**Nano quadcopter with a nose camera**

**Who needs it, and why**
- Beginners who fly indoors and want to film from the air.
- The buyer is a toy importer that supplies large retail chains and renews its range every year. It stocks spares, so it wants few different wearing parts.

**Volume**
- 200,000 craft a year.

**Targets**
- No more than 85 x 85 mm in plan and 30 mm high, with everything fitted.
- Flying mass no more than 20 g, with memory card.
- 0.09 h (5.4 minutes) of hover on a charge.
- At half charge, full thrust at least 1.4 times the weight.
- Video of 640 x 480, recorded on board.
- Control from 10 m away indoors.
- Full charge within 45 minutes.

**Must work with**
- The importer's 2.4 GHz handset.
- Its USB charging lead: 5 V, 0.3 A, two-pole plug of 1.25 mm pitch.
- A microSD card, 15 x 11 x 1 mm, put in and taken out by hand.

**Use and safety**
- Dry rooms, 5 to 35 °C, for flying and charging.
- Drifting slowly against a flat wall must not bring the blades to the wall.
- A blocked propeller must stop all drives.
- Flies again after a 1 m fall onto a wooden floor.
- The battery can't be reached without a tool.
- Parts that take the knocks are changed by hand.

**The maker**
- A plastics moulder with a hand assembly and soldering line. Circuit boards come from outside.
- Its moulds open straight, without side actions.
- Its presses fill no wall under 0.5 mm.

---

## What 85 mm and 20 g leave for lift

I aim for 17 g, so each rotor carries 4.25 g in a hover. The motors take 5.6 g and the cell 4.4 g, which leaves 7 g for everything else.

The load cases are hover, full throttle, a blocked blade and a fall. The fall brings 0.017 kg x 9.81 x 1 m = 0.17 J.

Heights below are from the floor. The lens looks toward -y.

| Choice | Taken | Alternative, and why it loses |
|---|---|---|
| Propeller | 31 mm, axes on a 33 mm square | 40 mm on a 42 mm square, with the same wall margin: 42 + 40 + 11.6 = 94 mm wide |
| | | 25 mm: hover power in the motors rises by a factor of 31/25, the total from 5.2 to 6.0 W, and the hover falls to 4.7 minutes |
| Frame | The circuit board is the X | A separate X of about 700 mm² in 1 mm ABS adds 0.7 g, 4% of the weight |
| Cell | Under the board | Above it, cell, foam and roof reach 13.5 + 7.2 + 1.4 + 1 = 23.1 mm; the blades sweep over the cell's corners at 22.1 mm |
| Recorder | Second board, plugged on top | On the flight board its 17 x 13.9 mm takes over half of the 20 x 20 mm between the canopy's walls |

## Motor, propeller and cell

The motor is a bought 6 x 12 mm coreless one with direct drive: 1.9 ohm, 0.57 mN m an ampere, rated 0.3 mN m and 1 mN m at stall.

I estimate that a propeller lifts 4.25 g at 28,500 rpm and 0.2 mN m. That takes 0.35 A at 2.4 V, or 3.3 W for four. With recorder, radio and losses I allow 5.2 W. The cell holds 3.7 V x 0.15 Ah = 0.56 Wh, and 0.09 h uses 0.47 Wh, 84% of it.

At half charge I expect 36,000 rpm and 6.9 g each: 4 x 6.9 / 17 = 1.6. Torque grows with speed squared, to 0.2 x (36/28.5)² = 0.32 mN m. That is over the rating, and a full cell goes higher, so full throttle is for bursts. The motor's maker must say how long, and the firmware must limit them.

The blades are 0.5 mm thick over most of their length. Our presses fill that only in an easy-flowing plastic such as nylon, so the propellers are PA6. A trailing edge of 0.22 mm and a tip of 0.3 mm would lift better but not fill, so both are 0.5 mm too, and only the leading edge is rounded. That costs some lift, which my estimates leave out. The hub's 0.75 mm bore grips the 0.8 mm shaft over about 2.8 mm, and the shaft's end is the stop.

## Holding a motor without glue

The can passes through a 6.4 mm hole in the board. A pod in the canopy (bore 5.94 mm) and a cup in the lower shell (5.96 mm) are to grip it against turning. At their loose limits only 0.02 mm and 0 are left; whether that holds the stall torque must be worked out, or the bores made smaller. A lip above and a ledge below shut it in with 0.2 mm of end play. Thrust goes into the canopy's lip, and pressing on a propeller loads the ledge.

The board is 0.8 mm FR4, clamped between the shells. If one arm carried its motor's full 0.07 N alone, the 6.9 mm lever to the screw gives 0.48 N mm. The 3.9 mm of width left beside the hole then sees 1.2 MPa. In flight, stiffness and room for tracks set the board, not strength. The fall loads an arm harder, and that stress is still to be worked out.

Four 1.2 x 4 mm screws enter from below. Loops on the lower shell also snap over catches at the arm tips, 0.3 mm deep. With 0.2 mm of play they limit how far the seam can open where the screws don't reach.

## Keeping blades off the wall

The blades reach 32 mm from the middle along x and y; the guards reach 37.8 mm. Each guard has a collar, three spokes and a rail. The spokes pass about 0.8 mm under the blades. The rails run on until about 4 mm is left between neighbours, which is narrower than a child's finger. One guard shape fits all four arms, so the spares are one guard and two propellers.

The collar is 0.08 mm tight on the pod's neck, so that fingers can pull it off. The propeller comes off first. The collar is 9.1 mm across, because 9 mm would leave only 0.49 mm of wall outside its keyways.

## Cell, camera and card

The cell, 19 x 19 x 7.2 mm, sits in a bay with 0.3 mm around it. A 2 mm foam pad, squeezed to 1.4 mm by the card socket, holds it down and leaves room for swelling.

The camera's 4.1 mm barrel is clamped where the shells meet. A foam cushion on the cell presses its holder into two saddles in the canopy. The card stands 2.8 mm out at the rear for a fingernail.

Slide switch and charge socket are on the right flank. Two solder tabs on the socket take the plug's force.

## Currents and wires

Four stalled motors would draw 4 x 3.7 / 1.9 = 7.8 A. The cell gives 25 x 0.15 = 3.75 A, and its protection trips at 6 A. A shunt therefore measures the total, for the firmware to limit it and to find a jam. The slide switch only drives a transistor, as its contacts carry 50 mA.

Motor leads, 0.4 mm thick, run up a channel in each cup to holes in the arm. The cell's 0.8 mm leads come up beside the socket. All are soldered on the board's open top. The antenna is 30 mm of wire, a quarter wave at 2.4 GHz, laid along the canopy's skirt away from the middle of the boards.

## Pieces at 200,000 a year

| Piece | Material | Process, and what it asks |
|---|---|---|
| Canopy | ABS | Injection moulded, polished cavity; 1 mm wall, all openings along the draw |
| Lower shell | PP | Injection moulded; 0.7 mm wall, steel passes up through the loops |
| Guard, 4 | PP | Injection moulded; parting follows the spokes to the rail |
| Propeller, 2 of each hand | PA6 | Injection moulded; gate in the hub's dimple |
| Flight and recorder boards | FR4 | Etched, routed, reflowed; clearance at routed edges |
| Foam pad | Foam, adhesive on both sides | Die cut from strip |

PP takes the landings and bumps because it bends before it breaks. ABS gives the canopy gloss and stiff screw bosses. Motors, cell, camera, switch, connectors, card, cushion and screws are bought.

## Build and service

1. Solder the parts to both boards and fit the camera's flex to the recorder.
2. Put the motors through the board and the cell with its foam beneath it; solder the leads on top.
3. Plug on the recorder and test the open stack.
4. Push the stack into the upturned canopy, press on the lower shell, and drive the screws.
5. Push on guards, then propellers, and insert the card.

A new motor or cell needs a screwdriver and a soldering iron.

## Check against the brief

| Target | Verdict |
|---|---|
| 85 x 85 x 30 mm | Met: 75.6 x 75.6 x 26.3 mm |
| 20 g | Not shown yet: 17 g is the aim. Bought parts take 11 g; boards with their chips, mouldings, screws and wires must be added up |
| 0.09 h hover | To be tested; uses 84% of the cell, before the loss to the blades' thick edges |
| Thrust 1.4 times weight at half charge | To be tested; estimate 1.6, before the same loss |
| 640 x 480, on board | Camera meets it; recording to be tested with firmware |
| 10 m control with the handset | To be tested |
| Charge in 45 minutes from the lead | To be tested; 0.15 Ah / 0.3 A = 30 minutes, plus the taper at the end. The socket has the plug's 1.25 mm pitch; try it with the importer's lead |
| microSD by hand | Met: 2.8 mm of the card stands out |
| 5 to 35 °C | To be tested; the charger stops outside 3 to 45 °C |
| Blades off a flat wall | To be tested in a slow drift; 5.8 mm of margin before the guards bend |
| Blocked blade stops all drives | To be tested; the shunt is there, the firmware isn't part of this work |
| 1 m fall | To be tested, after the sum for the arms |
| Battery behind a tool | Met: four screws |
| Guards and propellers by hand | To be tested at both ends of the fits, once the guard's is tightened |
| 200,000 a year, straight moulds, no wall under 0.5 mm | Moulds and walls met: the guard's keyways leave (9.1 - 8.02) / 2 = 0.54 mm, and the blades' edges and tips are 0.5 mm; filling to be tested. Volume not shown: cavities and soldering time must be worked out |

Weak spots that stay open:
- The thin spokes save mass, but I estimate that 0.5 N on a rail bends it to the blade. A fast bump will touch. If a slow drift does too, the spokes must be thicker.
- About 4 mm stays open between neighbouring rails. Shorter rails, with 14 mm between them, would let in a table corner or a finger; a thin edge still gets in. The front rails and their spokes may come into the camera's picture, which is to be tested.
- The blades are open from above and, between the spokes, from below. The pack, not designed yet, must therefore warn to keep fingers, hair and eyes away from the blades, above and below. The importer must say whether a warning is enough.
- Thrust falls to an estimated 1.4 times the weight near the end of the charge.
- With collar and neck both at their loose limits, the grip is 0.08 - 0.09 = -0.01 mm. It then relies on the motor can spreading the slit neck. The collar's bore must shrink, or both bands narrow, until some grip is left.
- Pods, socket and switch window are open to dust and hair.

design.py (build123d, millimetres) builds the pieces and their assembly, and ends with product, the parts list, where each made piece names the folder of its shop programs. Its other words: bodies: what moves as one, the first standing still; joins: how the copies of a body hold; joints: a tree, each at 0 in the pose drawn; holds_by: the pair that keeps a setting, or hand, or load; flexible: thin and springy; stops: copies that meet at the end of a range; cables: drawn only; order: each copy with the way it comes from, and how far; show: about six seconds of the product at work; yearly: how many are made in a year; spec: the ratings, loads, sizes and flows of such a product; drives: what moves each axis; tools: tool points with their payload; balances: it walks, flies, swims or balances; tolerances: datums, sizes and fits that matter, by piece. Part 1 of 2:

FILE: design.py
"""Nano quadcopter with a nose camera. The lens looks toward -y; +x is the craft's left."""
import functools
import math

from build123d import *


# ---- Frame
MOTOR_PITCH = 33  # side of the square of motors
REACH = MOTOR_PITCH / math.sqrt(2)  # from the middle to a motor
ARMS = {"rear left": 45, "rear right": 135, "front right": 225, "front left": 315}
HAND = {"rear left": 1, "rear right": -1, "front right": 1, "front left": -1}  # 1: anticlockwise from above
BLADES_AT = {"rear left": 153, "rear right": 30, "front right": 40, "front left": 139}
WAIST = 11  # from the middle to the hollow between two arms
WAIST_R = 16.8
STAR_R = 21  # the arms run this far, into the pods
POD_R, POD_BLEND = 4.8, 0.8
TIP_R, TIP_LOBE = 5.2, 3.3  # the board's lobe at each arm's tip
SEAM_Z = 12.7  # rim of the lower shell
BOARD_T = 0.8
DECK_Z = SEAM_Z + BOARD_T  # rim of the canopy
DRAFT = 1
SHUT_OFF = 3  # draft where the mould's halves shut on each other
LEAD_IN = 0.3
ROOT_R = 0.25  # inside corners of the motor seats
FIT = 0.1  # round a part that is only located
PLAY = 0.2  # at a routed edge, and where several parts stack up
HUB_BAND, SEAT_BAND, COLLAR_BAND = 0.03, 0.04, 0.045  # plus or minus, on the diameters of the moulded push fits

# ---- Screws
SCREW_AT = 16.4  # along the arm
SCREW_D, SCREW_L, SCREW_HEAD_D, SCREW_HEAD_H = 1.2, 4, 2.3, 1
SCREW_SEAT_Z = 12
SCREW_PILOT, SCREW_PILOT_TOP = 0.9, 17.4
SCREW_CLEAR, SCREW_WELL = 1.4, 2.6
BOSS_D, SPIGOT_D, SPIGOT_L = 2.9, 2.3, 0.65
WELL_BOSS_D, WELL_Z = 4, 9

# ---- Coreless motor 6 x 12
MOTOR_D, MOTOR_L = 6, 12
MOTOR_Z = 19.8  # front face
SHAFT_D, SHAFT_OUT = 0.8, 4
NOSE_D, NOSE_H = 2.2, 0.5
CAN_WALL = 0.25
TUBE_D, TUBE_L = 2, 8.6
BUSH_D, BUSH_L, BUSH_PLAY = 1.5, 1.2, 0.04
MAGNET_D, MAGNET_L = 4.2, 7.4
COIL_D, COIL_WALL, COIL_TOP, COIL_L = 5.2, 0.35, 1, 8.6
COMMUTATOR_D, COMMUTATOR_L = 1.3, 1.4
CAP_H, CAP_FLOOR = 1.8, 0.7
BRUSH_D = 0.2

# ---- Canopy
CANOPY_WALL = 1
CROWN = [(0, 21.1), (6.8, 20.5), (12.7, 19.2), (16.5, 18.5), (STAR_R, 18.3)]  # radius, height
FLANK = [(0.2, 16.3), (2.3, 18.9), (5.7, 21.5)]  # in from the rim, height
FLANK_BLEND = 0.9
SHOULDER_R, SHOULDER_Z, SHOULDER_EDGE = 4.5, 17.7, 0.55
NECK_D, NECK_TOP = 7.75, 20.7
NECK_RIB_W, NECK_RIB_R = 1, 4.05
SLIT_W, SLIT_AT = 0.9, 22  # the can shows through a slit so many degrees to both sides of each side rib
LIP_HOLE = 4.2  # the lip is the motor's upper stop
MOTOR_GRIP = 0.06  # the pod's bore is this much under the can
CATCH_R, CATCH_H = 5.6, 1
LAMP_HOLE, LAMP_AT = 1, (-5.7, 7.1)
POST_D, POST_IN = 1.2, 0.9  # four posts, so far inside the recorder's corners, keep it plugged in
SWITCH_WINDOW_W, SWITCH_WINDOW_H = 4.1, 1.4
PANEL_W, PANEL_TOP, PANEL_Y = 7.4, 16.6, -11.6
HOOD_R, HOOD_EDGE = 3.35, 0.5

# ---- Camera
LENS_Z = SEAM_Z + BOARD_T / 2
LENS_Y = -13.3
BARREL_D, BARREL_L = 4.1, 3.8
PUPIL_D, PUPIL_DEPTH = 1.5, 0.4
HOLDER_W, HOLDER_L = 5, 2.3
HOLDER_BACK = LENS_Y + BARREL_L + HOLDER_L
BARREL_GRIP = 0.06  # hood and chin close on the barrel by this much
SADDLE_W, SADDLE_X, SADDLE_DEPTH, SADDLE_L = 1, 1.9, 0.8, 1.6
FLEX_WAYS, FLEX_PITCH = 17, 0.3
FLEX_W, FLEX_T = (FLEX_WAYS + 1) * FLEX_PITCH, 0.12
FLEX_BEND, FLEX_TOP = 0.55, 18  # its loop of slack
TAIL_L, TAIL_T = 2.2, 0.2  # its stiffened end

# ---- Lower shell
SHELL_WALL = 0.7
TRAY_FLOOR = [(6, 8.2), (STAR_R, 10)]  # radius, height
TRAY_EDGE, TRAY_DRAFT = 1.6, 2
BAY_W, BAY_Z, BAY_CORNER, BAY_EDGE = 21, 2, 1.3, 0.3
CUP_Z, CUP_FOOT_R, CUP_R = 5.7, 3.72, 3.85
FLARE_Z, FLARE_FOOT_R, FLARE_MID, FLARE_R = 9.5, 3.95, (4.45, 11.1), 4.7
CUP_GRIP = 0.04  # the cup's bore is this much under the can
LEDGE_R, CUP_HOLE = 2.4, 1.6
CHANNEL_W, CHANNEL_OUT, CHANNEL_Z = 3, 4.55, 5.9
PRONG_W, PRONG_TIP_W, PRONG_GAP, PRONG_TIP_GAP, PRONG_TIP_R = 4, 3.1, 4.7, 4.9, 3.5
LOOP_IN, LOOP_OUT, LOOP_TOP, LOOP_BAR = 5.25, 6.1, 15.9, 1.2
LOOP_ANGLE, LOOP_WINDOW, LOOP_CORNER = 102, 74, 1
LOOP_KNEE_Z, LOOP_ROOT_Z = 12.2, 10.2
LED_NOTCH_W, LED_NOTCH_H = 3.4, 1.1  # its floor stays clear of the lamp, so the rim carries a landing
CHEEK_W = 11
PORT = [(4.7, 8.6), (2.7, 7.7)]  # steps of the socket's opening: width, floor
PORT_FRAME, PORT_X = 0.6, -11.05
CHIN_Z = 9.3  # lower edge of the flat panel round the lens
RIB_W = 0.7

# ---- Guard
COLLAR_D = 9.1  # leaves 0.54 outside the keyways
COLLAR_Z, COLLAR_TOP, COLLAR_EDGE = 18.6, 21.5, 0.7
COLLAR_GRIP = 0.08  # a plain push fit that two fingers pull off
COLLAR_HOLE = 4.1
COLLAR_NOTCH_W, COLLAR_NOTCH_H, COLLAR_TAB_W = 3.8, 0.35, 0.6  # over the arm, with a tab in its middle
CAGE_Z, CAGE_TILT = 19.2, 5  # spokes and rail lean up toward the outside
RAIL_R, RAIL_H, RAIL_ARC = 21, 4.4, 174  # leaves about 4 between neighbouring rails, too little for a child's finger
RAIL_W, RAIL_T, RAIL_LEAN = 1.9, 0.9, 62
SPOKE_W, SPOKE_H = 0.9, 1.1
SPOKE_ROOT, SPOKE_KNEE, SPOKE_BEND = 4.1, (17.2, 0.9), 4
CORNER_R = 1.7

# ---- Propeller
PROP_D = 31
HUB_D, HUB_FOOT_D, HUB_H, HUB_DOME = 3, 2.9, 5.2, 1.7
HUB_Z = 20.7
BLADE_Z = 2.7  # above the hub's foot
HUB_BORE = 0.75
FLUTE_D, FLUTE_AT = 0.3, 0.3  # three flutes take what the shaft pushes aside
HUB_BORE_DEPTH = MOTOR_Z + SHAFT_OUT - HUB_Z  # the shaft's end is the stop
DIMPLE_D, DIMPLE_H = 1, 0.2  # on top of the hub, round the gate
CAMBER_R = 9  # every section is bent to this radius: 6% of camber at the widest
BLADE_T, TRAILING_EDGE = 0.5, 0.5  # 11% of the widest chord; the least that the mould fills, in nylon
BLADE_TAIL = 0.3  # share of the chord over which the thicker root thins out to the trailing edge
BLADE = [(1, 2.2, 0.7, 32), (3, 3.3, 0.6, 30), (6, 4.2, 0.53, 27), (9.5, 4.5, BLADE_T, 24), (12.5, 4, BLADE_T, 22),
         (14.2, 3, BLADE_T, 21), (15.1, 1.8, BLADE_T, 21), (PROP_D / 2, 0.6, BLADE_T, 21)]  # radius, chord, thickness, pitch angle

# ---- Switch and charge socket
SWITCH_X, SWITCH_L, SWITCH_W, SWITCH_H = -9.8, 6.7, 2.6, 1.4  # MSK-12C02 pattern, with two pegs and four tabs
SWITCH_TRAVEL = 1.6
KNOB_W, KNOB_H, KNOB_OUT = 1.3, 1, 2.5
SLIDER_L, SLIDER_W = 3.6, 1.6
SWITCH_PINS, SWITCH_PIN_L = (2.25, -0.75, -2.25), 0.9  # pins 1 to 3 along y; 2 is the common one
SWITCH_TABS, TAB_L = (0.2, 2.4), 0.5  # behind its front, at both ends
PEG_D, PEG_L, PEG_PITCH, PEG_HOLE = 0.75, 0.5, 3, 0.9
SOCKET_X, SOCKET_W, SOCKET_H, SOCKET_L = -10.9, 4.2, 3.3, 4.2  # two-pole socket of 1.25 pitch
SOCKET_PITCH, SOCKET_PIN, SOCKET_FOOT = 1.25, 0.32, 1.1
SOCKET_WALL, SOCKET_DEPTH, SOCKET_PIN_Z = 0.45, 3.2, 1.2
EAR_AT, EAR_L, EAR_W, EAR_H = 2.2, 2.4, 0.6, 2  # an ear on each side holds a solder tab, which takes the plug's force
EAR_TAB_W, EAR_TAB_T = 1.2, 0.25

# ---- Recorder, which is plugged on top of the flight board
LINK_AT, LINK_L, LINK_W, LINK_H = (1.3, 3.4), 4.7, 3.8, 3  # DF12 board connectors, ten poles, 3 mm between the boards
LINK_WALL, LINK_FLOOR, LINK_GRIP = 0.6, 0.8, 0.02
RECORDER_Z, RECORDER_HALF, RECORDER_FRONT = DECK_Z + LINK_H, 8.5, -5.4
FLEX_SOCKET_W, FLEX_SOCKET_L, FLEX_SOCKET_H = 6.6, 3.2, 1  # FH26, for a flex of 0.3 pitch
FLEX_SOCKET_Y, FLEX_Z = RECORDER_FRONT + 0.4, RECORDER_Z - 0.45  # its mouth

# ---- Card, under the flight board with its nail ridge downward
CARD_W, CARD_L, CARD_T, CARD_GRIP_T = 11, 15, 0.76, 1  # microSD
CARD_X, CARD_Y, CARD_LIFT = 1.8, 4.1, 0.3
READER_W, READER_L, READER_H, CARD_OUT = 12, 11.4, 1.4, 4
CELL_L, CELL_W, CELL_T, CELL_EDGE = 19, 19, 7.2, 0.7  # the bay's four walls locate it
SEAL_L, SEAL_T = 3.2, 0.3  # the sealed end, on which the protection strip lies
STRIP_H, WRAP_T = 4.6, 0.1
CELL_Z = BAY_Z + SHELL_WALL
PAD_L, PAD_W, PAD_T, PAD_CORNER, PAD_AT = 15, 15.5, 2, 0.5, (1.5, 1.25)  # covers the pouch; the card socket's lid squeezes it by 30%
CUSHION_L, CUSHION_W, CUSHION_T, CUSHION_Y = 5, 2, 1, -8.1  # squeezed by 30%, it presses the camera into its saddles

# ---- Wiring
LEAD_D, CELL_LEAD_D = 0.4, 0.8
LEAD_HOLE, CELL_LEAD_HOLE = 0.5, 0.9
LEAD_AT, LEAD_APART = 19.2, 1.5  # the motor's two holes in each arm
LEAD_SIDE = {"plus": -1, "minus": 1}
CELL_HOLES = {"plus": (-8.7, 5.7), "minus": (-8.7, -5.7)}
THERMISTOR_HOLE = (-7, -5.7)
ANTENNA_AT = (9.4, -4)
TIP_LED_AT = REACH + 4.1

ON_FLOOR = (Align.CENTER, Align.CENTER, Align.MIN)
HANGING = (Align.CENTER, Align.CENTER, Align.MAX)


def lean(height, angle=DRAFT):
    return height * math.tan(math.radians(angle))


def pods():
    """The four motor axes, each with its x pointing outward."""
    return PolarLocations(REACH, 4, ARMS["rear left"])


def screw_places():
    return PolarLocations(SCREW_AT, 4, ARMS["rear left"])


def tips(reach):
    """The centres of four lobes that end so far beyond the motor axes."""
    return PolarLocations(REACH + reach - TIP_LOBE, 4, ARMS["rear left"])


def waist_axes():
    return PolarLocations(WAIST + WAIST_R, 4)


def turned(outline, rounds=(), arc=360):
    """An outline of (radius, height) turned about z, evenly to both sides of +x; rounds: (corner, radius)."""
    with BuildPart() as body:
        with BuildSketch(Plane.XZ.rotated((0, 0, -arc / 2 if arc < 360 else 180))) as section:
            Polygon(*outline, align=None)
            for corner, radius in rounds:
                fillet(section.vertices().sort_by_distance((*outline[corner], 0))[0], radius)
        revolve(axis=Axis.Z, revolution_arc=arc)
    return body.part


def along_lens(outline, rounds, side):
    """The upper (1) or lower (-1) half of an outline of (radius, y) turned about the lens axis."""
    with BuildPart() as body:
        with BuildSketch(Plane.XY.offset(LENS_Z)) as section:
            Polygon(*outline, align=None)
            for corner, radius in rounds:
                fillet(section.vertices().sort_by_distance((*outline[corner], 0))[0], radius)
        revolve(axis=Axis((0, 0, LENS_Z), (0, -side, 0)), revolution_arc=180)
    return body.part


def pod_blend(z0, z1, r0, narrower, r1):
    """Fills the two corners between an arm and its pod, from radius r0 at z0 to r1 at z1, where the arm is so much narrower."""
    waist = Vector((WAIST + WAIST_R) / math.sqrt(2) - REACH, (WAIST + WAIST_R) / math.sqrt(2))
    with BuildPart() as corner:
        for z, pod, rim in ((z0, r0 - 0.03, WAIST_R + 0.03), (z1, r1 - 0.03, WAIST_R + narrower + 0.03)):
            a, b = pod + POD_BLEND, rim - POD_BLEND
            centre = waist.normalized().rotate(Axis.Z, math.degrees(math.acos((a * a + waist.length ** 2 - b * b) / (2 * a * waist.length)))) * a
            to_pod, to_arm = -centre.normalized(), (centre - waist).normalized()
            with BuildSketch(Plane.XY.offset(z)):
                with BuildLine():
                    arc = ThreePointArc(*(centre + way * POD_BLEND for way in (to_pod, (to_pod + to_arm).normalized(), to_arm)))
                    Polyline(arc @ 1, centre + (to_pod + to_arm) * POD_BLEND, arc @ 0)
                make_face()
        loft()
        mirror(about=Plane.XZ)
    return corner.part


def hood(side):
    root = -WAIST + CANOPY_WALL - 0.2
    return along_lens([(0, root), (HOOD_R, root), (HOOD_R, PANEL_Y - 0.5), (HOOD_R - 0.3, LENS_Y), (0, LENS_Y)], [(3, HOOD_EDGE)], side)


def lens_bore():
    with BuildPart() as bore:
        with BuildSketch(Plane.XZ.offset(-LENS_Y + 1)):
            with Locations((0, LENS_Z)):
                Circle((BARREL_D - BARREL_GRIP) / 2)
        extrude(amount=-BARREL_L - 1)
    return bore.part


# ---------------------------------------------------------------- canopy
@functools.cache
def canopy_star(inset=0.0):
    """The crown with its four flanks, so far inside the skin."""
    foot = DECK_Z - inset
    (knee_in, knee_z), *slope = FLANK
    rim = WAIST_R + inset
    with BuildPart() as flank:
        with BuildSketch(Plane.XZ) as section:
            with BuildLine():
                knee = (rim + knee_in, knee_z - 0.35 * inset)
                upper = [(WAIST_R + r + 0.7 * inset, z - 0.72 * inset) for r, z in slope]
                ThreePointArc(knee, *upper)
                under = DECK_Z - 2
                Polyline(upper[-1], (upper[-1][0], 23), (0, 23), (0, under), (rim - 2 * knee_in / (knee_z - DECK_Z), under), knee)
            make_face()
            fillet(section.vertices().sort_by_distance((*knee, 0))[0], FLANK_BLEND - 0.5 * inset)
        revolve(axis=Axis.Z)
    with BuildPart() as star:
        with BuildSketch(Plane.XZ):
            with BuildLine():
                crown = Spline(*[(r, z - inset) for r, z in CROWN], tangents=[(1, 0), (1, 0)])
                Polyline(crown @ 1, (STAR_R, foot), (0, foot), crown @ 0)
            make_face()
        revolve(axis=Axis.Z)
        with waist_axes():
            add(flank.part, mode=Mode.SUBTRACT)
    return star.part


def pod_body():
    neck = NECK_D / 2
    return turned([(0, DECK_Z), (POD_R, DECK_Z), (SHOULDER_R, SHOULDER_Z), (neck, SHOULDER_Z),
                   (neck, NECK_TOP - LEAD_IN), (neck - LEAD_IN, NECK_TOP), (0, NECK_TOP)], [(2, SHOULDER_EDGE)])


def pod_room():
    """The motor's seat, up to its lip."""
    bore, ceiling = (MOTOR_D - MOTOR_GRIP) / 2, SHOULDER_Z - CANOPY_WALL
    return turned([(0, DECK_Z - CANOPY_WALL), (POD_R - CANOPY_WALL + 0.05, DECK_Z - CANOPY_WALL), (SHOULDER_R - CANOPY_WALL + 0.08, ceiling - 0.4),
                   (bore, ceiling + 0.5), (bore, MOTOR_Z), (LIP_HOLE / 2, MOTOR_Z), (LIP_HOLE / 2 - lean(1, 2 * DRAFT), NECK_TOP), (0, NECK_TOP)], [(4, ROOT_R)])


def switch_window():
    with BuildPart() as window:
        with BuildSketch(Plane.XY.offset(DECK_Z - 0.5)):
            with Locations((-WAIST, 0)):
                Rectangle(3, SWITCH_WINDOW_W + 0.06)
        extrude(amount=SWITCH_WINDOW_H + 0.5, taper=DRAFT)
    return window.part


@functools.cache
def make_canopy():
    with BuildPart() as boss:  # stands on the board
        top = CROWN[3][1] - CANOPY_WALL / 2
        add(turned([(0, DECK_Z), (BOSS_D / 2, DECK_Z), (BOSS_D / 2 + lean(top - DECK_Z), top), (0, top)]))
        with BuildSketch(Plane.XY.offset(DECK_Z)):
            Rectangle(CANOPY_WALL, 7)
        extrude(amount=top - DECK_Z, taper=-DRAFT)
    with BuildPart() as saddle:  # two stepped ribs lie on the camera's holder and stop it in front
        foot, front = LENS_Z + HOLDER_W / 2 - SADDLE_DEPTH, HOLDER_BACK - HOLDER_L
        with BuildSketch(Plane.XY.offset(foot)):
            with Locations([(side * SADDLE_X, -WAIST) for side in (1, -1)]):
                Rectangle(SADDLE_W, WAIST + front + SADDLE_L, align=(Align.CENTER, Align.MIN))
        extrude(amount=CROWN[0][1] - foot, taper=-DRAFT / 2)
        with BuildSketch(Plane.YZ):
            with Locations((HOLDER_BACK - HOLDER_L / 2, foot)):
                Trapezoid(HOLDER_L + FIT + 2 * lean(SADDLE_DEPTH, 10), SADDLE_DEPTH, 80, align=(Align.CENTER, Align.MIN))
        extrude(amount=HOLDER_W, both=True, mode=Mode.SUBTRACT)
    with BuildPart() as room:
        add(canopy_star(CANOPY_WALL))
        add(saddle.part, mode=Mode.SUBTRACT)
        with BuildSketch(Plane.XY.offset(RECORDER_Z + BOARD_T + FIT)):
            with Locations([(side * (RECORDER_HALF - POST_IN), y) for side in (1, -1) for y in (RECORDER_HALF - POST_IN, RECORDER_FRONT + POST_IN)]):
                Circle(POST_D / 2)
        extrude(amount=CROWN[0][1] - RECORDER_Z, taper=-DRAFT, mode=Mode.SUBTRACT)
        with pods():
            add(pod_room())
        with screw_places():
            add(boss.part, mode=Mode.SUBTRACT)
    with BuildPart() as neck_rib:  # keys the guard
        root = NECK_RIB_R - 0.3
        with BuildSketch(Plane.XZ):
            Polygon((root, SHOULDER_Z - 0.3), (NECK_RIB_R, SHOULDER_Z - 0.3), (NECK_RIB_R, NECK_TOP - 0.8), (root, NECK_TOP - LEAD_IN), align=None)
        extrude(amount=NECK_RIB_W / 2, both=True)
    with BuildPart() as slit:
        with BuildSketch(Plane.XY.offset(SHOULDER_Z + FIT)):
            Rectangle(SHOULDER_R - LIP_HOLE / 2, SLIT_W)
        extrude(amount=NECK_TOP - SHOULDER_Z, taper=-DRAFT / 2)
    with BuildPart() as canopy:
        add(canopy_star())
        with pods():
            add(pod_body())
            add(pod_blend(DECK_Z, FLANK[0][1], POD_R, FLANK[0][0], POD_R - 0.24))
        with pods():
            with PolarLocations(0, 4):
                add(neck_rib.part)
        with BuildSketch(Plane.XY.offset(DECK_Z)):  # catches for the loops
            with tips(CATCH_R):
                Circle(TIP_LOBE)
        extrude(amount=CATCH_H, taper=DRAFT)
        with BuildSketch(Plane.XY.offset(DECK_Z)):  # flat panel round the lens
            with Locations((0, PANEL_Y + 0.75)):
                Rectangle(PANEL_W, 1.5)
        panel = extrude(amount=PANEL_TOP - DECK_Z, taper=2 * DRAFT, mode=Mode.PRIVATE)
        add(panel.fillet(0.25, panel.edges().group_by(Axis.Z)[-1]))
        add(hood(1))
        add(room.part & (Pos(0, 0, DECK_Z) * Box(60, 60, 20, align=ON_FLOOR, mode=Mode.PRIVATE)), mode=Mode.SUBTRACT)
        with screw_places():  # spigots locate the board and end short of its underside, so the screws clamp it
            end = DECK_Z - SPIGOT_L
            add(turned([(0, end), (SPIGOT_D / 2 - 0.2, end), (SPIGOT_D / 2, end + 0.2), (SPIGOT_D / 2, DECK_Z), (0, DECK_Z)]))
            add(turned([(0, SEAM_Z), (SCREW_PILOT / 2 + 0.2, SEAM_Z), (SCREW_PILOT / 2 + 0.02, SEAM_Z + LEAD_IN), (SCREW_PILOT / 2 - 0.02, SCREW_PILOT_TOP), (0, SCREW_PILOT_TOP)]), mode=Mode.SUBTRACT)
        with pods():
            for offset in (SLIT_AT, -SLIT_AT):
                with PolarLocations(MOTOR_D / 2, 2, 90 + offset):
                    add(slit.part, mode=Mode.SUBTRACT)
        add(lens_bore(), mode=Mode.SUBTRACT)
        add(switch_window(), mode=Mode.SUBTRACT)
        with Locations((*LAMP_AT, SHOULDER_Z)):
            Cylinder(LAMP_HOLE / 2, 4, align=ON_FLOOR, mode=Mode.SUBTRACT)
    return canopy.part


# ---------------------------------------------------------------- lower shell
@functools.cache
def shell_body(inset=0.0):
    """Tray and bay, so far inside the skin."""
    top, rim = SEAM_Z + inset, WAIST_R + inset
    with BuildPart() as tray:
        (r0, z0), (r1, z1) = TRAY_FLOOR
        add(turned([(0, z0 + inset), (r0, z0 + inset), (r1, z1 + inset), (r1, top), (0, top)]))
        with waist_axes():
            add(turned([(0, BAY_Z), (rim + lean(SEAM_Z - BAY_Z, TRAY_DRAFT), BAY_Z), (rim - lean(2, TRAY_DRAFT), SEAM_Z + 2), (0, SEAM_Z + 2)]), mode=Mode.SUBTRACT)
        fillet(tray.edges().filter_by(lambda e: e.geom_type == GeomType.BSPLINE and e.bounding_box().max.Z < top - 1), TRAY_EDGE - inset)
    with BuildPart() as body:
        with BuildSketch(Plane.XY.offset(BAY_Z + inset)):
            RectangleRounded(BAY_W - 2 * inset, BAY_W - 2 * inset, BAY_CORNER - inset)
        extrude(amount=top - BAY_Z - inset, taper=-DRAFT / 2 - 0.1)
        fillet(body.edges().group_by(Axis.Z)[0], BAY_EDGE)
        add(tray.part)
    return body.part


def cup_body(inset=0.0):
    """A motor cup with the channel for its leads, which points to the middle."""
    with BuildPart() as cup:
        with BuildSketch(Plane.XZ.rotated((0, 0, 180))) as section:
            with BuildLine():
                flare = ThreePointArc((FLARE_FOOT_R - inset, FLARE_Z), (FLARE_MID[0] - inset, FLARE_MID[1]), (FLARE_R - inset, SEAM_Z))
                Polyline(flare @ 1, (0, SEAM_Z), (0, CUP_Z + inset), (CUP_FOOT_R - inset, CUP_Z + inset), (CUP_R - inset, FLARE_Z), flare @ 0)
            make_face()
        revolve(axis=Axis.Z)
        with BuildSketch(Plane.XY.offset(CHANNEL_Z + inset)) as plan:
            outer, half = CHANNEL_OUT - inset, CHANNEL_W / 2 - inset
            Polygon((-outer, half), (-outer, -half), (-1, -half - 1.4), (-1, half + 1.4), align=None)
            fillet(plan.vertices().group_by(Axis.X)[0], 0.4)
        extrude(amount=FLARE_Z + 1 - CHANNEL_Z, taper=-DRAFT)
    return cup.part


def prongs():
    with BuildPart() as pair:
        add(turned([(0, 0), (PRONG_TIP_R, 0), (CUP_FOOT_R - 0.04, CUP_Z), (0, CUP_Z)]))
        with BuildSketch(Plane.XZ):
            Polygon((-PRONG_TIP_W / 2, 0), (PRONG_TIP_W / 2, 0), (PRONG_W / 2, CUP_Z), (-PRONG_W / 2, CUP_Z), align=None)
        extrude(amount=CUP_R, both=True, mode=Mode.INTERSECT)
        with BuildSketch(Plane.YZ):
            Polygon((-PRONG_TIP_GAP / 2, 0), (PRONG_TIP_GAP / 2, 0), (PRONG_GAP / 2, CUP_Z), (-PRONG_GAP / 2, CUP_Z), align=None)
        extrude(amount=CUP_R, both=True, mode=Mode.SUBTRACT)
        fillet(pair.edges().filter_by(lambda e: e.center().Z < CUP_Z - 0.1), 0.25)
    return pair.part


def loop_window():
    """The opening of a tip loop, down to the cup."""
    bar = LOOP_TOP - LOOP_BAR
    return turned([(FLARE_R + 0.05, SEAM_Z), (LOOP_IN - 0.03, bar), (LOOP_OUT + 1, bar), (LOOP_OUT + 1, SEAM_Z)], arc=LOOP_WINDOW)


def tip_loop():
    """The loop that passes the board's tip and snaps over the canopy's catch."""
    bar = LOOP_TOP - LOOP_BAR
    with BuildPart() as loop:
        add(turned([(FLARE_FOOT_R - 0.2, LOOP_ROOT_Z), (FLARE_FOOT_R + 0.15, LOOP_ROOT_Z), (LOOP_OUT, LOOP_KNEE_Z), (LOOP_OUT, SEAM_Z), (LOOP_OUT - 0.05, LOOP_TOP),
                    (LOOP_IN + 0.45, LOOP_TOP), (LOOP_IN + 0.02, LOOP_TOP - 0.7), (LOOP_IN, SEAM_Z), (FLARE_R - 0.3, SEAM_Z)], [(2, 0.8), (4, 0.25)], arc=LOOP_ANGLE))
        add(turned([(3, LOOP_ROOT_Z - 1), (LOOP_OUT + 1, LOOP_ROOT_Z - 1), (LOOP_OUT + 1, bar), (3, bar)], arc=LOOP_WINDOW), mode=Mode.SUBTRACT)
        for side in (1, -1):
            with BuildSketch(Plane.YZ.rotated((0, 0, side * LOOP_ANGLE / 2)).offset(LOOP_IN - 1)):
                with Locations((0, LOOP_TOP)):
                    Rectangle(2 * LOOP_CORNER, 2 * LOOP_CORNER)
                with Locations((-side * (LOOP_CORNER + 0.01), LOOP_TOP - LOOP_CORNER + 0.01)):
                    Circle(LOOP_CORNER, mode=Mode.SUBTRACT)
            extrude(amount=3, mode=Mode.SUBTRACT)
    return loop.part


def port_outline(more=0.0):
    """The stepped opening for the charge plug, seen from the craft's right."""
    with BuildSketch(Plane.YZ) as outline:
        for width, floor in PORT:
            with Locations((0, floor - more)):
                Trapezoid(width + 2 * more + 2 * lean(SEAM_Z - floor), SEAM_Z - floor + more, 90 - DRAFT, rotation=180, align=(Align.CENTER, Align.MAX))
    return outline.sketch


def shell_openings():
    """Notches in the rim for the charge socket, the card and the four lamps."""
    with BuildPart() as openings:
        extrude(Pos(-WAIST - 1, 0, 0) * port_outline(), amount=3, dir=(1, 0, 0))
        with Locations((CARD_X, WAIST + 1, SEAM_Z)):
            Box(CARD_W + 2 * (FIT + PLAY), 6, READER_H + PLAY, align=HANGING)
        with BuildSketch(Plane.XY.offset(SEAM_Z)):
            with PolarLocations(REACH + FLARE_R - 0.7, 4, ARMS["rear left"]):
                Rectangle(1.6, LED_NOTCH_W)
        extrude(amount=-LED_NOTCH_H, taper=SHUT_OFF)
    return openings.part


def screw_well():
    return turned([(0, WELL_Z), (SCREW_WELL / 2 + lean(SCREW_SEAT_Z - WELL_Z), WELL_Z), (SCREW_WELL / 2, SCREW_SEAT_Z), (SCREW_CLEAR / 2, SCREW_SEAT_Z),
                   (SCREW_CLEAR / 2, SEAM_Z), (0, SEAM_Z)])


@functools.cache
def make_lower_shell():
    bore, ledge = (MOTOR_D - CUP_GRIP) / 2, MOTOR_Z - MOTOR_L - PLAY
    with BuildPart() as cup_room:
        add(turned([(0, CUP_Z - 1), (CUP_HOLE / 2, CUP_Z - 1), (CUP_HOLE / 2, CUP_Z + SHELL_WALL), (LEDGE_R, CUP_Z + SHELL_WALL), (LEDGE_R + 0.03, ledge),
                    (bore, ledge), (bore, FLARE_Z + 0.2), (FLARE_MID[0] - SHELL_WALL - 0.05, FLARE_MID[1] + 0.2),
                    (FLARE_R - SHELL_WALL, SEAM_Z + SHELL_WALL), (0, SEAM_Z + SHELL_WALL)], [(3, ROOT_R)]))
        with BuildSketch(Plane.XY.offset(CHANNEL_Z + SHELL_WALL)):
            with Locations((-CHANNEL_OUT / 2, 0)):
                RectangleRounded(CHANNEL_OUT - 2 * SHELL_WALL, CHANNEL_W - 2 * SHELL_WALL, 0.2)
        extrude(amount=SEAM_Z - CHANNEL_Z, taper=-DRAFT)
    with BuildPart() as well:  # carries the screw's head and clamps the board
        with BuildSketch(Plane.XY.offset(SEAM_Z)):
            Circle(WELL_BOSS_D / 2)
            Rectangle(RIB_W, 7)
        extrude(amount=WELL_Z - SEAM_Z, taper=-DRAFT)
    with BuildPart() as room:
        add(shell_body(SHELL_WALL))
        with pods():
            add(cup_room.part)
        with screw_places():
            add(well.part, mode=Mode.SUBTRACT)
    with BuildPart() as cheeks:  # they close the board's notch beside the lens
        with BuildSketch(Plane.XY.offset(SEAM_Z)):
            with Locations((0, -WAIST - WAIST_R)):
                Circle(WAIST_R + SHELL_WALL - 0.04)
                Circle(WAIST_R + 0.04, mode=Mode.SUBTRACT)
            with Locations((0, -WAIST)):
                Rectangle(CHEEK_W, 4, mode=Mode.INTERSECT)
                Rectangle(2 * HOOD_R + FIT, 4, mode=Mode.SUBTRACT)
        extrude(amount=BOARD_T - FIT)
    with BuildPart() as shell:
        add(shell_body())
        with pods():
            add(cup_body())
            add(prongs())
            add(tip_loop())
        with BuildSketch(Plane.XY.offset(SEAM_Z)):  # flat panel round the lens
            with Locations((0, PANEL_Y + 0.75)):
                Rectangle(PANEL_W, 1.5)
        panel = extrude(amount=CHIN_Z - SEAM_Z, taper=2 * DRAFT, mode=Mode.PRIVATE)
        add(panel.fillet(0.4, panel.edges().group_by(Axis.Z)[0]))
        add(hood(-1))
        extrude(Pos(PORT_X, 0, 0) * port_outline(PORT_FRAME), amount=1, dir=(1, 0, 0))
        add(room.part, mode=Mode.SUBTRACT)
        add(cheeks.part)
        add(lens_bore(), mode=Mode.SUBTRACT)
        add(shell_openings(), mode=Mode.SUBTRACT)
        with screw_places():
            add(screw_well(), mode=Mode.SUBTRACT)
    return shell.part


# ---------------------------------------------------------------- guard
CAGE = Location((0, 0, CAGE_Z - COLLAR_Z), (0, -CAGE_TILT, 0))
SPOKE_RISE = Vector(RAIL_R - SPOKE_KNEE[0], 0, RAIL_H - SPOKE_KNEE[1]).normalized()


def oval(centre, heading, up, width, height):
    """An elliptical section square to heading, with its height along up."""
    with BuildSketch(Plane(centre, x_dir=(up - heading * up.dot(heading)).normalized(), z_dir=heading)) as section:
        Ellipse(height / 2, width / 2)
    return section.sketch.face()


def spoke(short):
    """A spoke along +x that ends so far short of the rail."""
    end = Vector(RAIL_R, 0, RAIL_H) - SPOKE_RISE * short
    with BuildPart() as rod:
        with BuildLine() as path:
            FilletPolyline((SPOKE_ROOT, 0, 0), (SPOKE_KNEE[0], 0, SPOKE_KNEE[1]), end, radius=SPOKE_BEND)
        line = path.wire()
        sweep(oval(line @ 0, line % 0, Vector(0, 0, 1), SPOKE_W, SPOKE_H), path=line)
    return rod.part


def rail_corner():
    """The bend from a spoke on +x into the rail, which leaves toward -y."""
    turn = math.degrees(CORNER_R / RAIL_R)
    top = Vector(RAIL_R, 0, RAIL_H)
    across = Vector(math.cos(math.radians(RAIL_LEAN)), 0, math.sin(math.radians(RAIL_LEAN))).rotate(Axis.Z, -turn)
    onward = Vector(0, -1, 0).rotate(Axis.Z, -turn)
    start, end = top - SPOKE_RISE * CORNER_R, top.rotate(Axis.Z, -turn)
    path = Edge.make_bezier(start, start + SPOKE_RISE * 0.55 * CORNER_R, end - onward * 0.55 * CORNER_R, end)
    first_up, last_up = SPOKE_RISE.cross(Vector(0, 1, 0)), across.cross(onward) * -1
    sections = []
    for k in range(7):
        f = k / 6
        blend = f * f * (3 - 2 * f)
        sections.append(oval(path @ f, path % f, first_up * (1 - blend) + last_up * blend,
                             SPOKE_W + (RAIL_W - SPOKE_W) * blend, SPOKE_H + (RAIL_T - SPOKE_H) * blend))
    with BuildPart() as corner:
        loft(sections)
    return corner.part, sections[-1], turn


@functools.cache
def make_guard():
    corner, rail_section, turn = rail_corner()
    side = Rot(0, 0, RAIL_ARC / 2)
    with BuildPart() as fork:  # the middle spoke spreads into the rail
        loft([oval(Vector(RAIL_R, 0, RAIL_H) - SPOKE_RISE * back, SPOKE_RISE, Vector(0, 0, 1), width, height)
              for back, width, height in ((CORNER_R, SPOKE_W, SPOKE_H), (1.2, 1.05, 1), (0.7, 1.6, 0.8), (0.1, 2.8, 0.5))])
    with BuildPart() as cage:
        revolve(side * rail_section, axis=Axis((0, 0, 0), (0, 0, -1)), revolution_arc=RAIL_ARC - 2 * turn)
        add([side * corner, (side * corner).mirror(Plane.XZ)])
        with PolarLocations(0, 3, -RAIL_ARC / 2, RAIL_ARC, endpoint=True):
            add(spoke(CORNER_R))
        add(fork.part)
    height, seat, bore = COLLAR_TOP - COLLAR_Z, NECK_TOP - COLLAR_Z, (NECK_D - COLLAR_GRIP) / 2
    with BuildPart() as guard:
        add(turned([(0, 0), (COLLAR_D / 2, 0), (COLLAR_D / 2, height), (0, height)], [(2, COLLAR_EDGE)]))
        add(CAGE * cage.part)
        with BuildSketch():  # notch over the arm
            Rectangle(COLLAR_D, COLLAR_NOTCH_W, align=(Align.MAX, Align.CENTER))
            Rectangle(2 * COLLAR_D, COLLAR_TAB_W, mode=Mode.SUBTRACT)
        extrude(amount=COLLAR_NOTCH_H, mode=Mode.SUBTRACT)
        add(turned([(0, 0), (bore + 0.15, 0), (bore, LEAD_IN), (bore, seat), (COLLAR_HOLE / 2, seat), (COLLAR_HOLE / 2, height - 0.2),
                    (COLLAR_HOLE / 2 + 0.2, height), (0, height)]), mode=Mode.SUBTRACT)
        with BuildSketch():  # keyways for the neck's ribs
            Rectangle(2 * NECK_RIB_R, NECK_RIB_W + FIT)
            Rectangle(NECK_RIB_W + FIT, 2 * NECK_RIB_R)
            Circle(NECK_RIB_R - COLLAR_GRIP / 2, mode=Mode.INTERSECT)
        extrude(amount=seat, mode=Mode.SUBTRACT)
    return guard.part


# ---------------------------------------------------------------- propellers
def blade_plane(radius, pitch):
    """Across the blade on +x, with x along the chord toward the leading edge, which is on +y and the higher."""
    return Plane((radius, 0, BLADE_Z), x_dir=Vector(0, 1, 0).rotate(Axis.X, pitch), z_dir=(1, 0, 0))


def camber_line(fore):
    """The height of a section's mean line, so far ahead of its middle."""
    return -fore ** 2 / (2 * CAMBER_R)


def aerofoil(radius, chord, thickness, pitch):
    """A cambered plate with a fully rounded nose and a blunt trailing edge."""
    def skin(share, side):
        fore = (0.5 - share) * chord
        nose, tail = max(1 - 2 * share * chord / thickness, 0), max(1 - (1 - share) / BLADE_TAIL, 0)
        half = (thickness * math.sqrt(1 - nose ** 2) - (thickness - TRAILING_EDGE) * tail ** 2) / 2
        return fore, camber_line(fore) + side * half * math.hypot(1, fore / CAMBER_R)  # full thickness square to the mean line

    shares = (0.01, 0.03, 0.06, 0.15, 0.3, 0.5, 0.7, 0.85, 1)
    with BuildSketch(blade_plane(radius, pitch)) as section:
        with BuildLine():
            rim = Spline(*[skin(share, 1) for share in shares[::-1]], skin(0, 0), *[skin(share, -1) for share in shares])
            Line(rim @ 1, rim @ 0)
        make_face()
    return section.sketch.face()


@functools.cache
def propeller(hand):
    """hand 1 lifts when it turns anticlockwise from above."""
    with BuildPart() as blade:
        loft([aerofoil(*station) for station in BLADE])
    with BuildPart() as prop:
        with BuildSketch(Plane.YZ):
            with BuildLine():
                dome = EllipticalCenterArc((0, HUB_H - HUB_DOME), HUB_D / 2, HUB_DOME, start_angle=0, arc_size=90)
                Polyline(dome @ 1, (0, 2 * LEAD_IN), (HUB_BORE / 2 + 0.2, 0), (HUB_FOOT_D / 2, 0), (HUB_D / 2, BLADE_Z - 1), dome @ 0)
            make_face()
        revolve(axis=Axis.Z)
        with BuildSketch():
            Circle(HUB_BORE / 2)
            with PolarLocations(FLUTE_AT, 3):
                Circle(FLUTE_D / 2)
        extrude(amount=HUB_BORE_DEPTH, mode=Mode.SUBTRACT)
        with Locations((0, 0, HUB_H - DIMPLE_H)):
            Cone(DIMPLE_D / 2 - DIMPLE_H, DIMPLE_D / 2 + DIMPLE_H, 2 * DIMPLE_H, align=ON_FLOOR, mode=Mode.SUBTRACT)
        with PolarLocations(0, 2):
            add(blade.part)
        if hand < 0:
            mirror(about=Plane.XZ, mode=Mode.REPLACE)
    return prop.part


def make_propeller_ccw():
    return propeller(1)


def make_propeller_cw():
    return propeller(-1)


# ---------------------------------------------------------------- boards
def make_flight_board():
    with BuildPart() as board:
        with BuildSketch() as outline:
            Circle(STAR_R)
            with waist_axes():
                Circle(WAIST_R, mode=Mode.SUBTRACT)
            with pods():
                Circle(POD_R)
            fillet(outline.vertices().filter_by(lambda v: math.hypot(v.X, v.Y) < STAR_R), POD_BLEND)
            with tips(TIP_R):
                Circle(TIP_LOBE)
            with Locations((0, -WAIST + SHELL_WALL + 0.2)):  # notch for the nose
                RectangleRounded(CHEEK_W + 2 * PLAY, 6, 0.5, align=(Align.CENTER, Align.MAX), mode=Mode.SUBTRACT)
            with Locations((0, HOLDER_BACK + FIT + PLAY)):
                RectangleRounded(HOLDER_W + 2 * (FIT + PLAY), 6, 0.5, align=(Align.CENTER, Align.MAX), mode=Mode.SUBTRACT)
            with pods():
                Circle(MOTOR_D / 2 + PLAY, mode=Mode.SUBTRACT)
            with screw_places():
                Circle(SPIGOT_D / 2 + FIT, mode=Mode.SUBTRACT)
        extrude(amount=BOARD_T)
        for spots, size in (([lead_hole(arm, pole) for arm in ARMS for pole in LEAD_SIDE], LEAD_HOLE), (CELL_HOLES.values(), CELL_LEAD_HOLE),
                            (peg_holes(), PEG_HOLE), ([THERMISTOR_HOLE, ANTENNA_AT], LEAD_HOLE)):
            with Locations(*spots):
                Hole(size / 2)
    return board.part


def on_arm(arm, along, across=0.0, height=0.0):
    """A point so far along an arm from the middle, and so far to its left."""
    return Vector(along, across, height).rotate(Axis.Z, ARMS[arm])


def lead_hole(arm, pole):
    return on_arm(arm, LEAD_AT, LEAD_SIDE[pole] * LEAD_APART / 2)


def socket_feet():
    return [(SOCKET_X + SOCKET_L + SOCKET_FOOT / 2, side * SOCKET_PITCH / 2) for side in (1, -1)]


def socket_tabs():
    return [(SOCKET_X + EAR_AT, side * (SOCKET_W / 2 + EAR_W + EAR_TAB_W / 2)) for side in (1, -1)]


def peg_holes():
    return [(SWITCH_X + SWITCH_W / 2, side * PEG_PITCH / 2) for side in (1, -1)]


def make_recorder_board():
    with BuildPart() as board:
        with BuildSketch() as outline:
            with Locations((0, RECORDER_FRONT)):
                Rectangle(2 * RECORDER_HALF, RECORDER_HALF - RECORDER_FRONT, align=(Align.CENTER, Align.MIN))
            fillet(outline.vertices(), 0.5)
        extrude(amount=BOARD_T)
    return board.part


def make_foam_pad():
    with BuildPart() as pad:
        with BuildSketch():
            RectangleRounded(PAD_L, PAD_W, PAD_CORNER)
        extrude(amount=PAD_T)
    return pad.part


# ---------------------------------------------------------------- bought: motor, its front face on z = 0
def make_motor_can():
    outside, inside = MOTOR_D / 2, MOTOR_D / 2 - CAN_WALL
    return turned([(BUSH_D / 2, NOSE_H), (NOSE_D / 2, NOSE_H), (NOSE_D / 2, 0), (outside, 0), (outside, -MOTOR_L), (inside, -MOTOR_L),
                   (inside, -0.35), (TUBE_D / 2, -0.35), (TUBE_D / 2, -TUBE_L), (BUSH_D / 2, -TUBE_L)], [(3, 0.4)])


def sleeve(outside, bore, top, length):
    return turned([(bore / 2, top), (outside / 2, top), (outside / 2, top - length), (bore / 2, top - length)])


def make_motor_magnet():
    return sleeve(MAGNET_D, TUBE_D, -COIL_TOP, MAGNET_L)


def make_motor_bush():
    return sleeve(BUSH_D, SHAFT_D + BUSH_PLAY, 0, BUSH_L)


def make_motor_end_cap():
    with BuildPart() as cap:
        add(turned([(0, -MOTOR_L), (MOTOR_D / 2 - CAN_WALL, -MOTOR_L), (MOTOR_D / 2 - CAN_WALL, CAP_H - MOTOR_L), (MAGNET_D / 2, CAP_H - MOTOR_L),
                    (MAGNET_D / 2, CAP_FLOOR - MOTOR_L), (0, CAP_FLOOR - MOTOR_L)]))
        with Locations((0, 0, CAP_H - MOTOR_L - 0.4)):  # two wire brushes
            with PolarLocations((COMMUTATOR_D + BRUSH_D) / 2 + 0.01, 2):
                with Locations((0, 0.8, 0)):
                    Cylinder(BRUSH_D / 2, 3, rotation=(90, 0, 0))
    return cap.part


def make_motor_winding():
    foot = -COIL_TOP - COIL_L
    return turned([(COIL_D / 2 - COIL_WALL, -COIL_TOP), (COIL_D / 2, -COIL_TOP), (COIL_D / 2, foot), (COMMUTATOR_D / 2, foot), (COMMUTATOR_D / 2, foot - COMMUTATOR_L),
                   (SHAFT_D / 2, foot - COMMUTATOR_L), (SHAFT_D / 2, foot + 0.7), (COIL_D / 2 - COIL_WALL, foot + 0.7)])


def make_motor_shaft():
    with BuildPart() as shaft:
        with Locations((0, 0, SHAFT_OUT)):
            Cylinder(SHAFT_D / 2, SHAFT_OUT + MOTOR_L - CAP_FLOOR - 0.02, align=HANGING)
        chamfer(shaft.edges().filter_by(GeomType.CIRCLE), 0.1)
    return shaft.part


# ---------------------------------------------------------------- bought: the rest
def make_camera():
    """Looks along +z; the barrel's face is on z = 0."""
    with BuildPart() as camera:
        add(turned([(0, -PUPIL_DEPTH - 0.3), (PUPIL_D / 2, -PUPIL_DEPTH - 0.3), (PUPIL_D / 2, -0.2), (PUPIL_D / 2 + 0.3, 0), (BARREL_D / 2, 0),
                    (BARREL_D / 2, -BARREL_L), (0, -BARREL_L)], [(4, 0.2)]))
        with Locations((0, 0, -BARREL_L)):
            Box(HOLDER_W, HOLDER_W, HOLDER_L, align=HANGING)
    return camera.part

def make_camera_lens():
    return turned([(0, -PUPIL_DEPTH - 0.3), (PUPIL_D / 2, -PUPIL_DEPTH - 0.3), (PUPIL_D / 2, -0.25), (0, -0.25)], [(2, 0.15)])


def make_camera_flex():
    """Rises from the holder's back edge, loops over, and runs level into its socket."""
    rise, fall, end = HOLDER_BACK - FLEX_T / 2, HOLDER_BACK - FLEX_T / 2 + 2 * FLEX_BEND, FLEX_SOCKET_Y + TAIL_L
    with BuildPart() as flex:
        with BuildSketch(Plane.YZ):
            with BuildLine():
                first = Line((rise, LENS_Z + HOLDER_W / 2), (rise, FLEX_TOP - FLEX_BEND))
                loop = TangentArc(first @ 1, (fall, FLEX_TOP - FLEX_BEND), tangent=(0, 1))
                FilletPolyline(loop @ 1, (fall, FLEX_Z), (end, FLEX_Z), radius=FLEX_BEND)
            trace(line_width=FLEX_T)
            with Locations((end, FLEX_Z)):
                Rectangle(TAIL_L + LEAD_IN, TAIL_T, align=(Align.MAX, Align.CENTER))
        extrude(amount=FLEX_W / 2, both=True)
    return flex.part


def make_flex_socket():
    """Its mouth is on y = 0, and it hangs from z = 0."""
    with BuildPart() as socket:
        Box(FLEX_SOCKET_W, FLEX_SOCKET_L, FLEX_SOCKET_H, align=(Align.CENTER, Align.MIN, Align.MAX))
        with Locations((0, 0, FLEX_Z - RECORDER_Z)):
            Box(FLEX_W, TAIL_L, TAIL_T - LINK_GRIP, align=(Align.CENTER, Align.MIN, Align.CENTER), mode=Mode.SUBTRACT)
    return socket.part


def make_link_header():
    """Stands on z = 0."""
    with BuildPart() as header:
        Box(LINK_L, LINK_W, LINK_H - LINK_FLOOR, align=ON_FLOOR)
        with Locations((0, 0, LINK_FLOOR)):
            Box(LINK_L - 2 * LINK_WALL, LINK_W - 2 * LINK_WALL, LINK_H, align=ON_FLOOR, mode=Mode.SUBTRACT)
        chamfer(header.faces().sort_by(Axis.Z)[-1].inner_wires()[0].edges(), LEAD_IN)
    return header.part


def make_link_receptacle():
    """Hangs from z = 0."""
    with BuildPart() as receptacle:
        Box(LINK_L, LINK_W, LINK_FLOOR, align=HANGING)
        Box(LINK_L - 2 * LINK_WALL, LINK_W - 2 * LINK_WALL + LINK_GRIP, LINK_H - LINK_FLOOR - FIT, align=HANGING)
    return receptacle.part


def make_switch_body():
    """Its front is on x = 0, and it stands on z = 0."""
    from_front = (Align.MIN, Align.CENTER, Align.MIN)
    with BuildPart() as body:
        Box(SWITCH_W, SWITCH_L, SWITCH_H, align=from_front)
        with Locations([(SWITCH_W, y, 0) for y in SWITCH_PINS]):
            Box(SWITCH_PIN_L, 0.4, 0.15, align=from_front)
        with Locations([(x, 0, 0) for x in SWITCH_TABS]):
            Box(0.4, SWITCH_L + 2 * TAB_L, 0.15, align=ON_FLOOR)
        with Locations([(x - SWITCH_X, y) for x, y in peg_holes()]):
            Cylinder(PEG_D / 2, PEG_L, align=HANGING)
        with Locations((0.25, 0, 0.15)):
            Box(SLIDER_W + 0.06, SLIDER_L + SWITCH_TRAVEL, KNOB_H + 0.06, align=from_front, mode=Mode.SUBTRACT)
        with Locations((0, 0, 0.15)):
            Box(0.25, KNOB_W + SWITCH_TRAVEL + 0.2, KNOB_H + 0.06, align=from_front, mode=Mode.SUBTRACT)
    return body.part


def make_switch_knob():
    with BuildPart() as knob:
        with BuildSketch(Plane.XY.offset(0.18)):
            with Locations((0.28, 0)):
                Rectangle(SLIDER_W, SLIDER_L, align=(Align.MIN, Align.CENTER))
            with Locations((-KNOB_OUT, 0)):
                RectangleRounded(KNOB_OUT + 1, KNOB_W, 0.15, align=(Align.MIN, Align.CENTER))
        extrude(amount=KNOB_H)
    return knob.part


def make_socket_housing():
    """Its mouth is on x = 0, and it hangs from z = 0."""
    from_mouth = (Align.MIN, Align.CENTER, Align.MAX)
    with BuildPart() as housing:
        Box(SOCKET_L, SOCKET_W, SOCKET_H, align=from_mouth)
        with Locations((EAR_AT, 0, 0)):
            Box(EAR_L, SOCKET_W + 2 * EAR_W, EAR_H, align=HANGING)
        with Locations((0, 0, -SOCKET_WALL)):
            Box(SOCKET_DEPTH, SOCKET_W - 2 * SOCKET_WALL, SOCKET_H - 2 * SOCKET_WALL, align=from_mouth, mode=Mode.SUBTRACT)
        with Locations((0, 0, -SOCKET_H / 2 - 0.1)):  # keyways for the plug's ribs
            Box(SOCKET_DEPTH, SOCKET_W - SOCKET_WALL, 0.8, align=from_mouth, mode=Mode.SUBTRACT)
        with Locations((0, 0, -SOCKET_H + 0.2)):
            Box(SOCKET_L, SOCKET_W - 1.4, 0.2, align=from_mouth, mode=Mode.SUBTRACT)
        with Locations([(0, side * SOCKET_PITCH / 2, 0) for side in (1, -1)]):
            add(make_socket_pin(), mode=Mode.SUBTRACT)
    return housing.part


def make_socket_pin():
    with BuildPart() as pin:
        with BuildSketch(Plane.XZ):
            with Locations((0.7, -SOCKET_PIN_Z)):
                Rectangle(SOCKET_L - 0.7, SOCKET_PIN, align=(Align.MIN, Align.CENTER))
            with Locations((SOCKET_L, 0)):
                Rectangle(SOCKET_PIN, SOCKET_PIN_Z + SOCKET_PIN / 2, align=(Align.MIN, Align.MAX))
                Rectangle(SOCKET_FOOT, SOCKET_PIN, align=(Align.MIN, Align.MAX))
        extrude(amount=SOCKET_PIN / 2, both=True)
    return pin.part


def make_socket_tab():
    """Its foot hangs from z = 0, and its leg lies against an ear on -y."""
    with BuildPart() as tab:
        with BuildSketch(Plane.YZ):
            with Locations((-EAR_TAB_W / 2, 0)):
                Rectangle(EAR_TAB_W, EAR_TAB_T, align=(Align.MIN, Align.MAX))
                Rectangle(EAR_TAB_T, EAR_H, align=(Align.MIN, Align.MAX))
        extrude(amount=EAR_L / 2, both=True)
    return tab.part


def make_card_socket():
    """Takes a microSD card from +y."""
    with BuildPart() as socket:
        Box(READER_W, READER_L, READER_H, align=ON_FLOOR)
        with Locations((0, READER_L / 2, CARD_LIFT + 0.01)):  # its contacts press the card against the lid
            Box(CARD_W, CARD_L - CARD_OUT, CARD_T - 0.02, align=(Align.CENTER, Align.MAX, Align.MIN), mode=Mode.SUBTRACT)
    return socket.part


def make_card():
    """microSD, its grip on y = 0."""
    half = CARD_W / 2
    with BuildPart() as card:
        with BuildSketch() as outline:
            Polygon((-half, 0), (-half, -CARD_L), (half - 1.3, -CARD_L), (half - 1.3, -9.9), (half, -8.6), (half, 0), align=None)
            fillet(outline.vertices().group_by(Axis.Y)[0] + outline.vertices().group_by(Axis.Y)[-1], 0.8)
        extrude(amount=CARD_T)
        with Locations((0, -0.2, CARD_T)):
            Box(CARD_W - 1.6, 1.4, CARD_GRIP_T - CARD_T, align=(Align.CENTER, Align.MAX, Align.MIN))
    return card.part


def make_cushion():
    with BuildPart() as cushion:
        Box(CUSHION_L, CUSHION_W, CUSHION_T, align=ON_FLOOR)
    return cushion.part


def make_cell_pouch():
    with BuildPart() as pouch:
        with Locations((SEAL_L / 2, 0, 0)):
            Box(CELL_L - SEAL_L, CELL_W, CELL_T, align=ON_FLOOR)
        fillet(pouch.edges(), CELL_EDGE)
        Box(CELL_L / 2, CELL_W - 2 * CELL_EDGE, SEAL_T, align=(Align.MAX, Align.CENTER, Align.MIN))
    return pouch.part


def make_cell_strip():
    """The protection strip in its tape, which also covers the pouch's end up to its top."""
    behind = (Align.MAX, Align.CENTER, Align.MIN)
    with BuildPart() as strip:
        with Locations((SEAL_L - CELL_L / 2, 0, SEAL_T)):
            Box(SEAL_L, CELL_W - 2 * CELL_EDGE, STRIP_H - SEAL_T, align=behind)
            fillet(strip.faces().sort_by(Axis.X)[0].edges(), 0.5)
            Box(WRAP_T, CELL_W - 2 * CELL_EDGE, CELL_T - SEAL_T, align=behind)
    return strip.part


def make_screw():
    with BuildPart() as screw:
        add(turned([(0, -SCREW_L), (0.1, -SCREW_L), (SCREW_D / 2, -SCREW_L + 0.96), (SCREW_D / 2, 0), (SCREW_HEAD_D / 2, 0), (SCREW_HEAD_D / 2, SCREW_HEAD_H),
                    (0, SCREW_HEAD_H)], [(5, 0.45)]))
        with BuildSketch(Plane.XY.offset(SCREW_HEAD_H)):  # cross recess
            Rectangle(1.3, 0.3)
            Rectangle(0.3, 1.3)
        extrude(amount=-0.6, mode=Mode.SUBTRACT)
    return screw.part


def place(arm, height, turn=None):
    """On an arm's motor axis; x points outward unless it is turned."""
    return Location(on_arm(arm, REACH, 0, height), (0, 0, ARMS[arm] if turn is None else turn))


if __name__ == "__main__":
    can, magnet, bush, cap = make_motor_can(), make_motor_magnet(), make_motor_bush(), make_motor_end_cap()
    winding, shaft, screw, pin = make_motor_winding(), make_motor_shaft(), make_screw(), make_socket_pin()
    tab, upside_down = make_socket_tab(), (0, 180, 0)
    nose = Location((0, LENS_Y, LENS_Z), (90, 0, 0))
    assembly = Compound(children=[
        Location((0, 0, 0)) * make_canopy(),  # Canopy-1
        Location((0, 0, 0)) * make_lower_shell(),  # Lower shell-1
        Location((0, 0, SEAM_Z)) * make_flight_board(),  # Flight board-1
        Location((0, 0, RECORDER_Z)) * make_recorder_board(),  # Recorder board-1
        Location((*PAD_AT, CELL_Z + CELL_T)) * make_foam_pad(),  # Foam pad-1
        *[place(arm, COLLAR_Z) * make_guard() for arm in ARMS],  # Guard
        *[place(arm, HUB_Z, BLADES_AT[arm]) * make_propeller_ccw() for arm in ARMS if HAND[arm] > 0],  # Propeller CCW
        *[place(arm, HUB_Z, BLADES_AT[arm]) * make_propeller_cw() for arm in ARMS if HAND[arm] < 0],  # Propeller CW
        *[place(arm, MOTOR_Z) * can for arm in ARMS],  # Motor can
        *[place(arm, MOTOR_Z) * magnet for arm in ARMS],  # Motor magnet
        *[place(arm, MOTOR_Z + top) * bush for top in (NOSE_H, BUSH_L - TUBE_L) for arm in ARMS],  # Motor bush
        *[place(arm, MOTOR_Z) * cap for arm in ARMS],  # Motor end cap
        *[place(arm, MOTOR_Z) * winding for arm in ARMS],  # Motor winding
        *[place(arm, MOTOR_Z) * shaft for arm in ARMS],  # Motor shaft
        nose * make_camera(),  # Camera-1
        nose * make_camera_lens(),  # Camera lens-1
        Location((0, 0, 0)) * make_camera_flex(),  # Camera flex-1
        Location((0, FLEX_SOCKET_Y, RECORDER_Z)) * make_flex_socket(),  # Flex socket-1
        Location((*LINK_AT, DECK_Z)) * make_link_header(),  # Link header-1
        Location((*LINK_AT, RECORDER_Z)) * make_link_receptacle(),  # Link receptacle-1
        Location((SWITCH_X, 0, DECK_Z)) * make_switch_body(),  # Switch body-1
        Location((SWITCH_X, -SWITCH_TRAVEL / 2, DECK_Z)) * make_switch_knob(),  # Switch knob-1
        Location((SOCKET_X, 0, SEAM_Z)) * make_socket_housing(),  # Charge socket-1
        *[Location((SOCKET_X, y, SEAM_Z)) * pin for _, y in socket_feet()],  # Socket pin
        *[Location((x, y, SEAM_Z), (0, 0, 0 if y > 0 else 180)) * tab for x, y in socket_tabs()],  # Socket tab
        Location((CARD_X, CARD_Y, SEAM_Z), upside_down) * make_card_socket(),  # Card socket-1
        Location((CARD_X, CARD_Y + READER_L / 2 + CARD_OUT, SEAM_Z - CARD_LIFT), upside_down) * make_card(),  # Memory card-1
        Location((0, 0, CELL_Z)) * make_cell_pouch(),  # Cell-1
        Location((0, 0, CELL_Z)) * make_cell_strip(),  # Cell protection-1
        Location((0, CUSHION_Y, CELL_Z + CELL_T)) * make_cushion(),  # Cushion-1
        *[Location(on_arm(arm, SCREW_AT, 0, SCREW_SEAT_Z), (180, 0, 0)) * screw for arm in ARMS],  # Screw
    ])

# With plus on its white lead a motor turns anticlockwise, with plus on its red lead clockwise.
MOTOR = "brushed coreless motor 0612, 3.7 V 0.6 A, 60000 rpm free, shaft 0.8"
CAMERA = "camera module 640 x 480, GC0308, 2.8 V 70 mW, with a 17-way flex of 0.3 pitch"
SWITCH = "slide switch SPDT MSK-12C02, side knob 2.5 long, 12 V 50 mA"
SOCKET = "two-pole charge socket, 1.25 pitch, right angle, surface mount with two solder tabs, 1 A"
CELL = "lithium polymer pouch cell 721919, 3.7 V, 150 mAh, 25C, 2C charge, with protection board (6 A trip) and 10k thermistor"
NUMBER = {arm: n for n, arm in enumerate(ARMS, 1)}
PROPELLER = {arm: f"Propeller {'CCW' if HAND[arm] > 0 else 'CW'}-{(n + 1) // 2}" for arm, n in NUMBER.items()}
UP, DOWN = [0, 0, 1], [0, 0, -1]


def motor_parts(n):
    return [f"Motor {part}-{n}" for part in ("can", "magnet", "bush", "end cap", "winding", "shaft")] + [f"Motor bush-{n + 4}"]


def cable(d, finish, *points):
    return {"d": d, "finish": finish, "through": [["frame", list(at), list(way)] for at, way in points]}
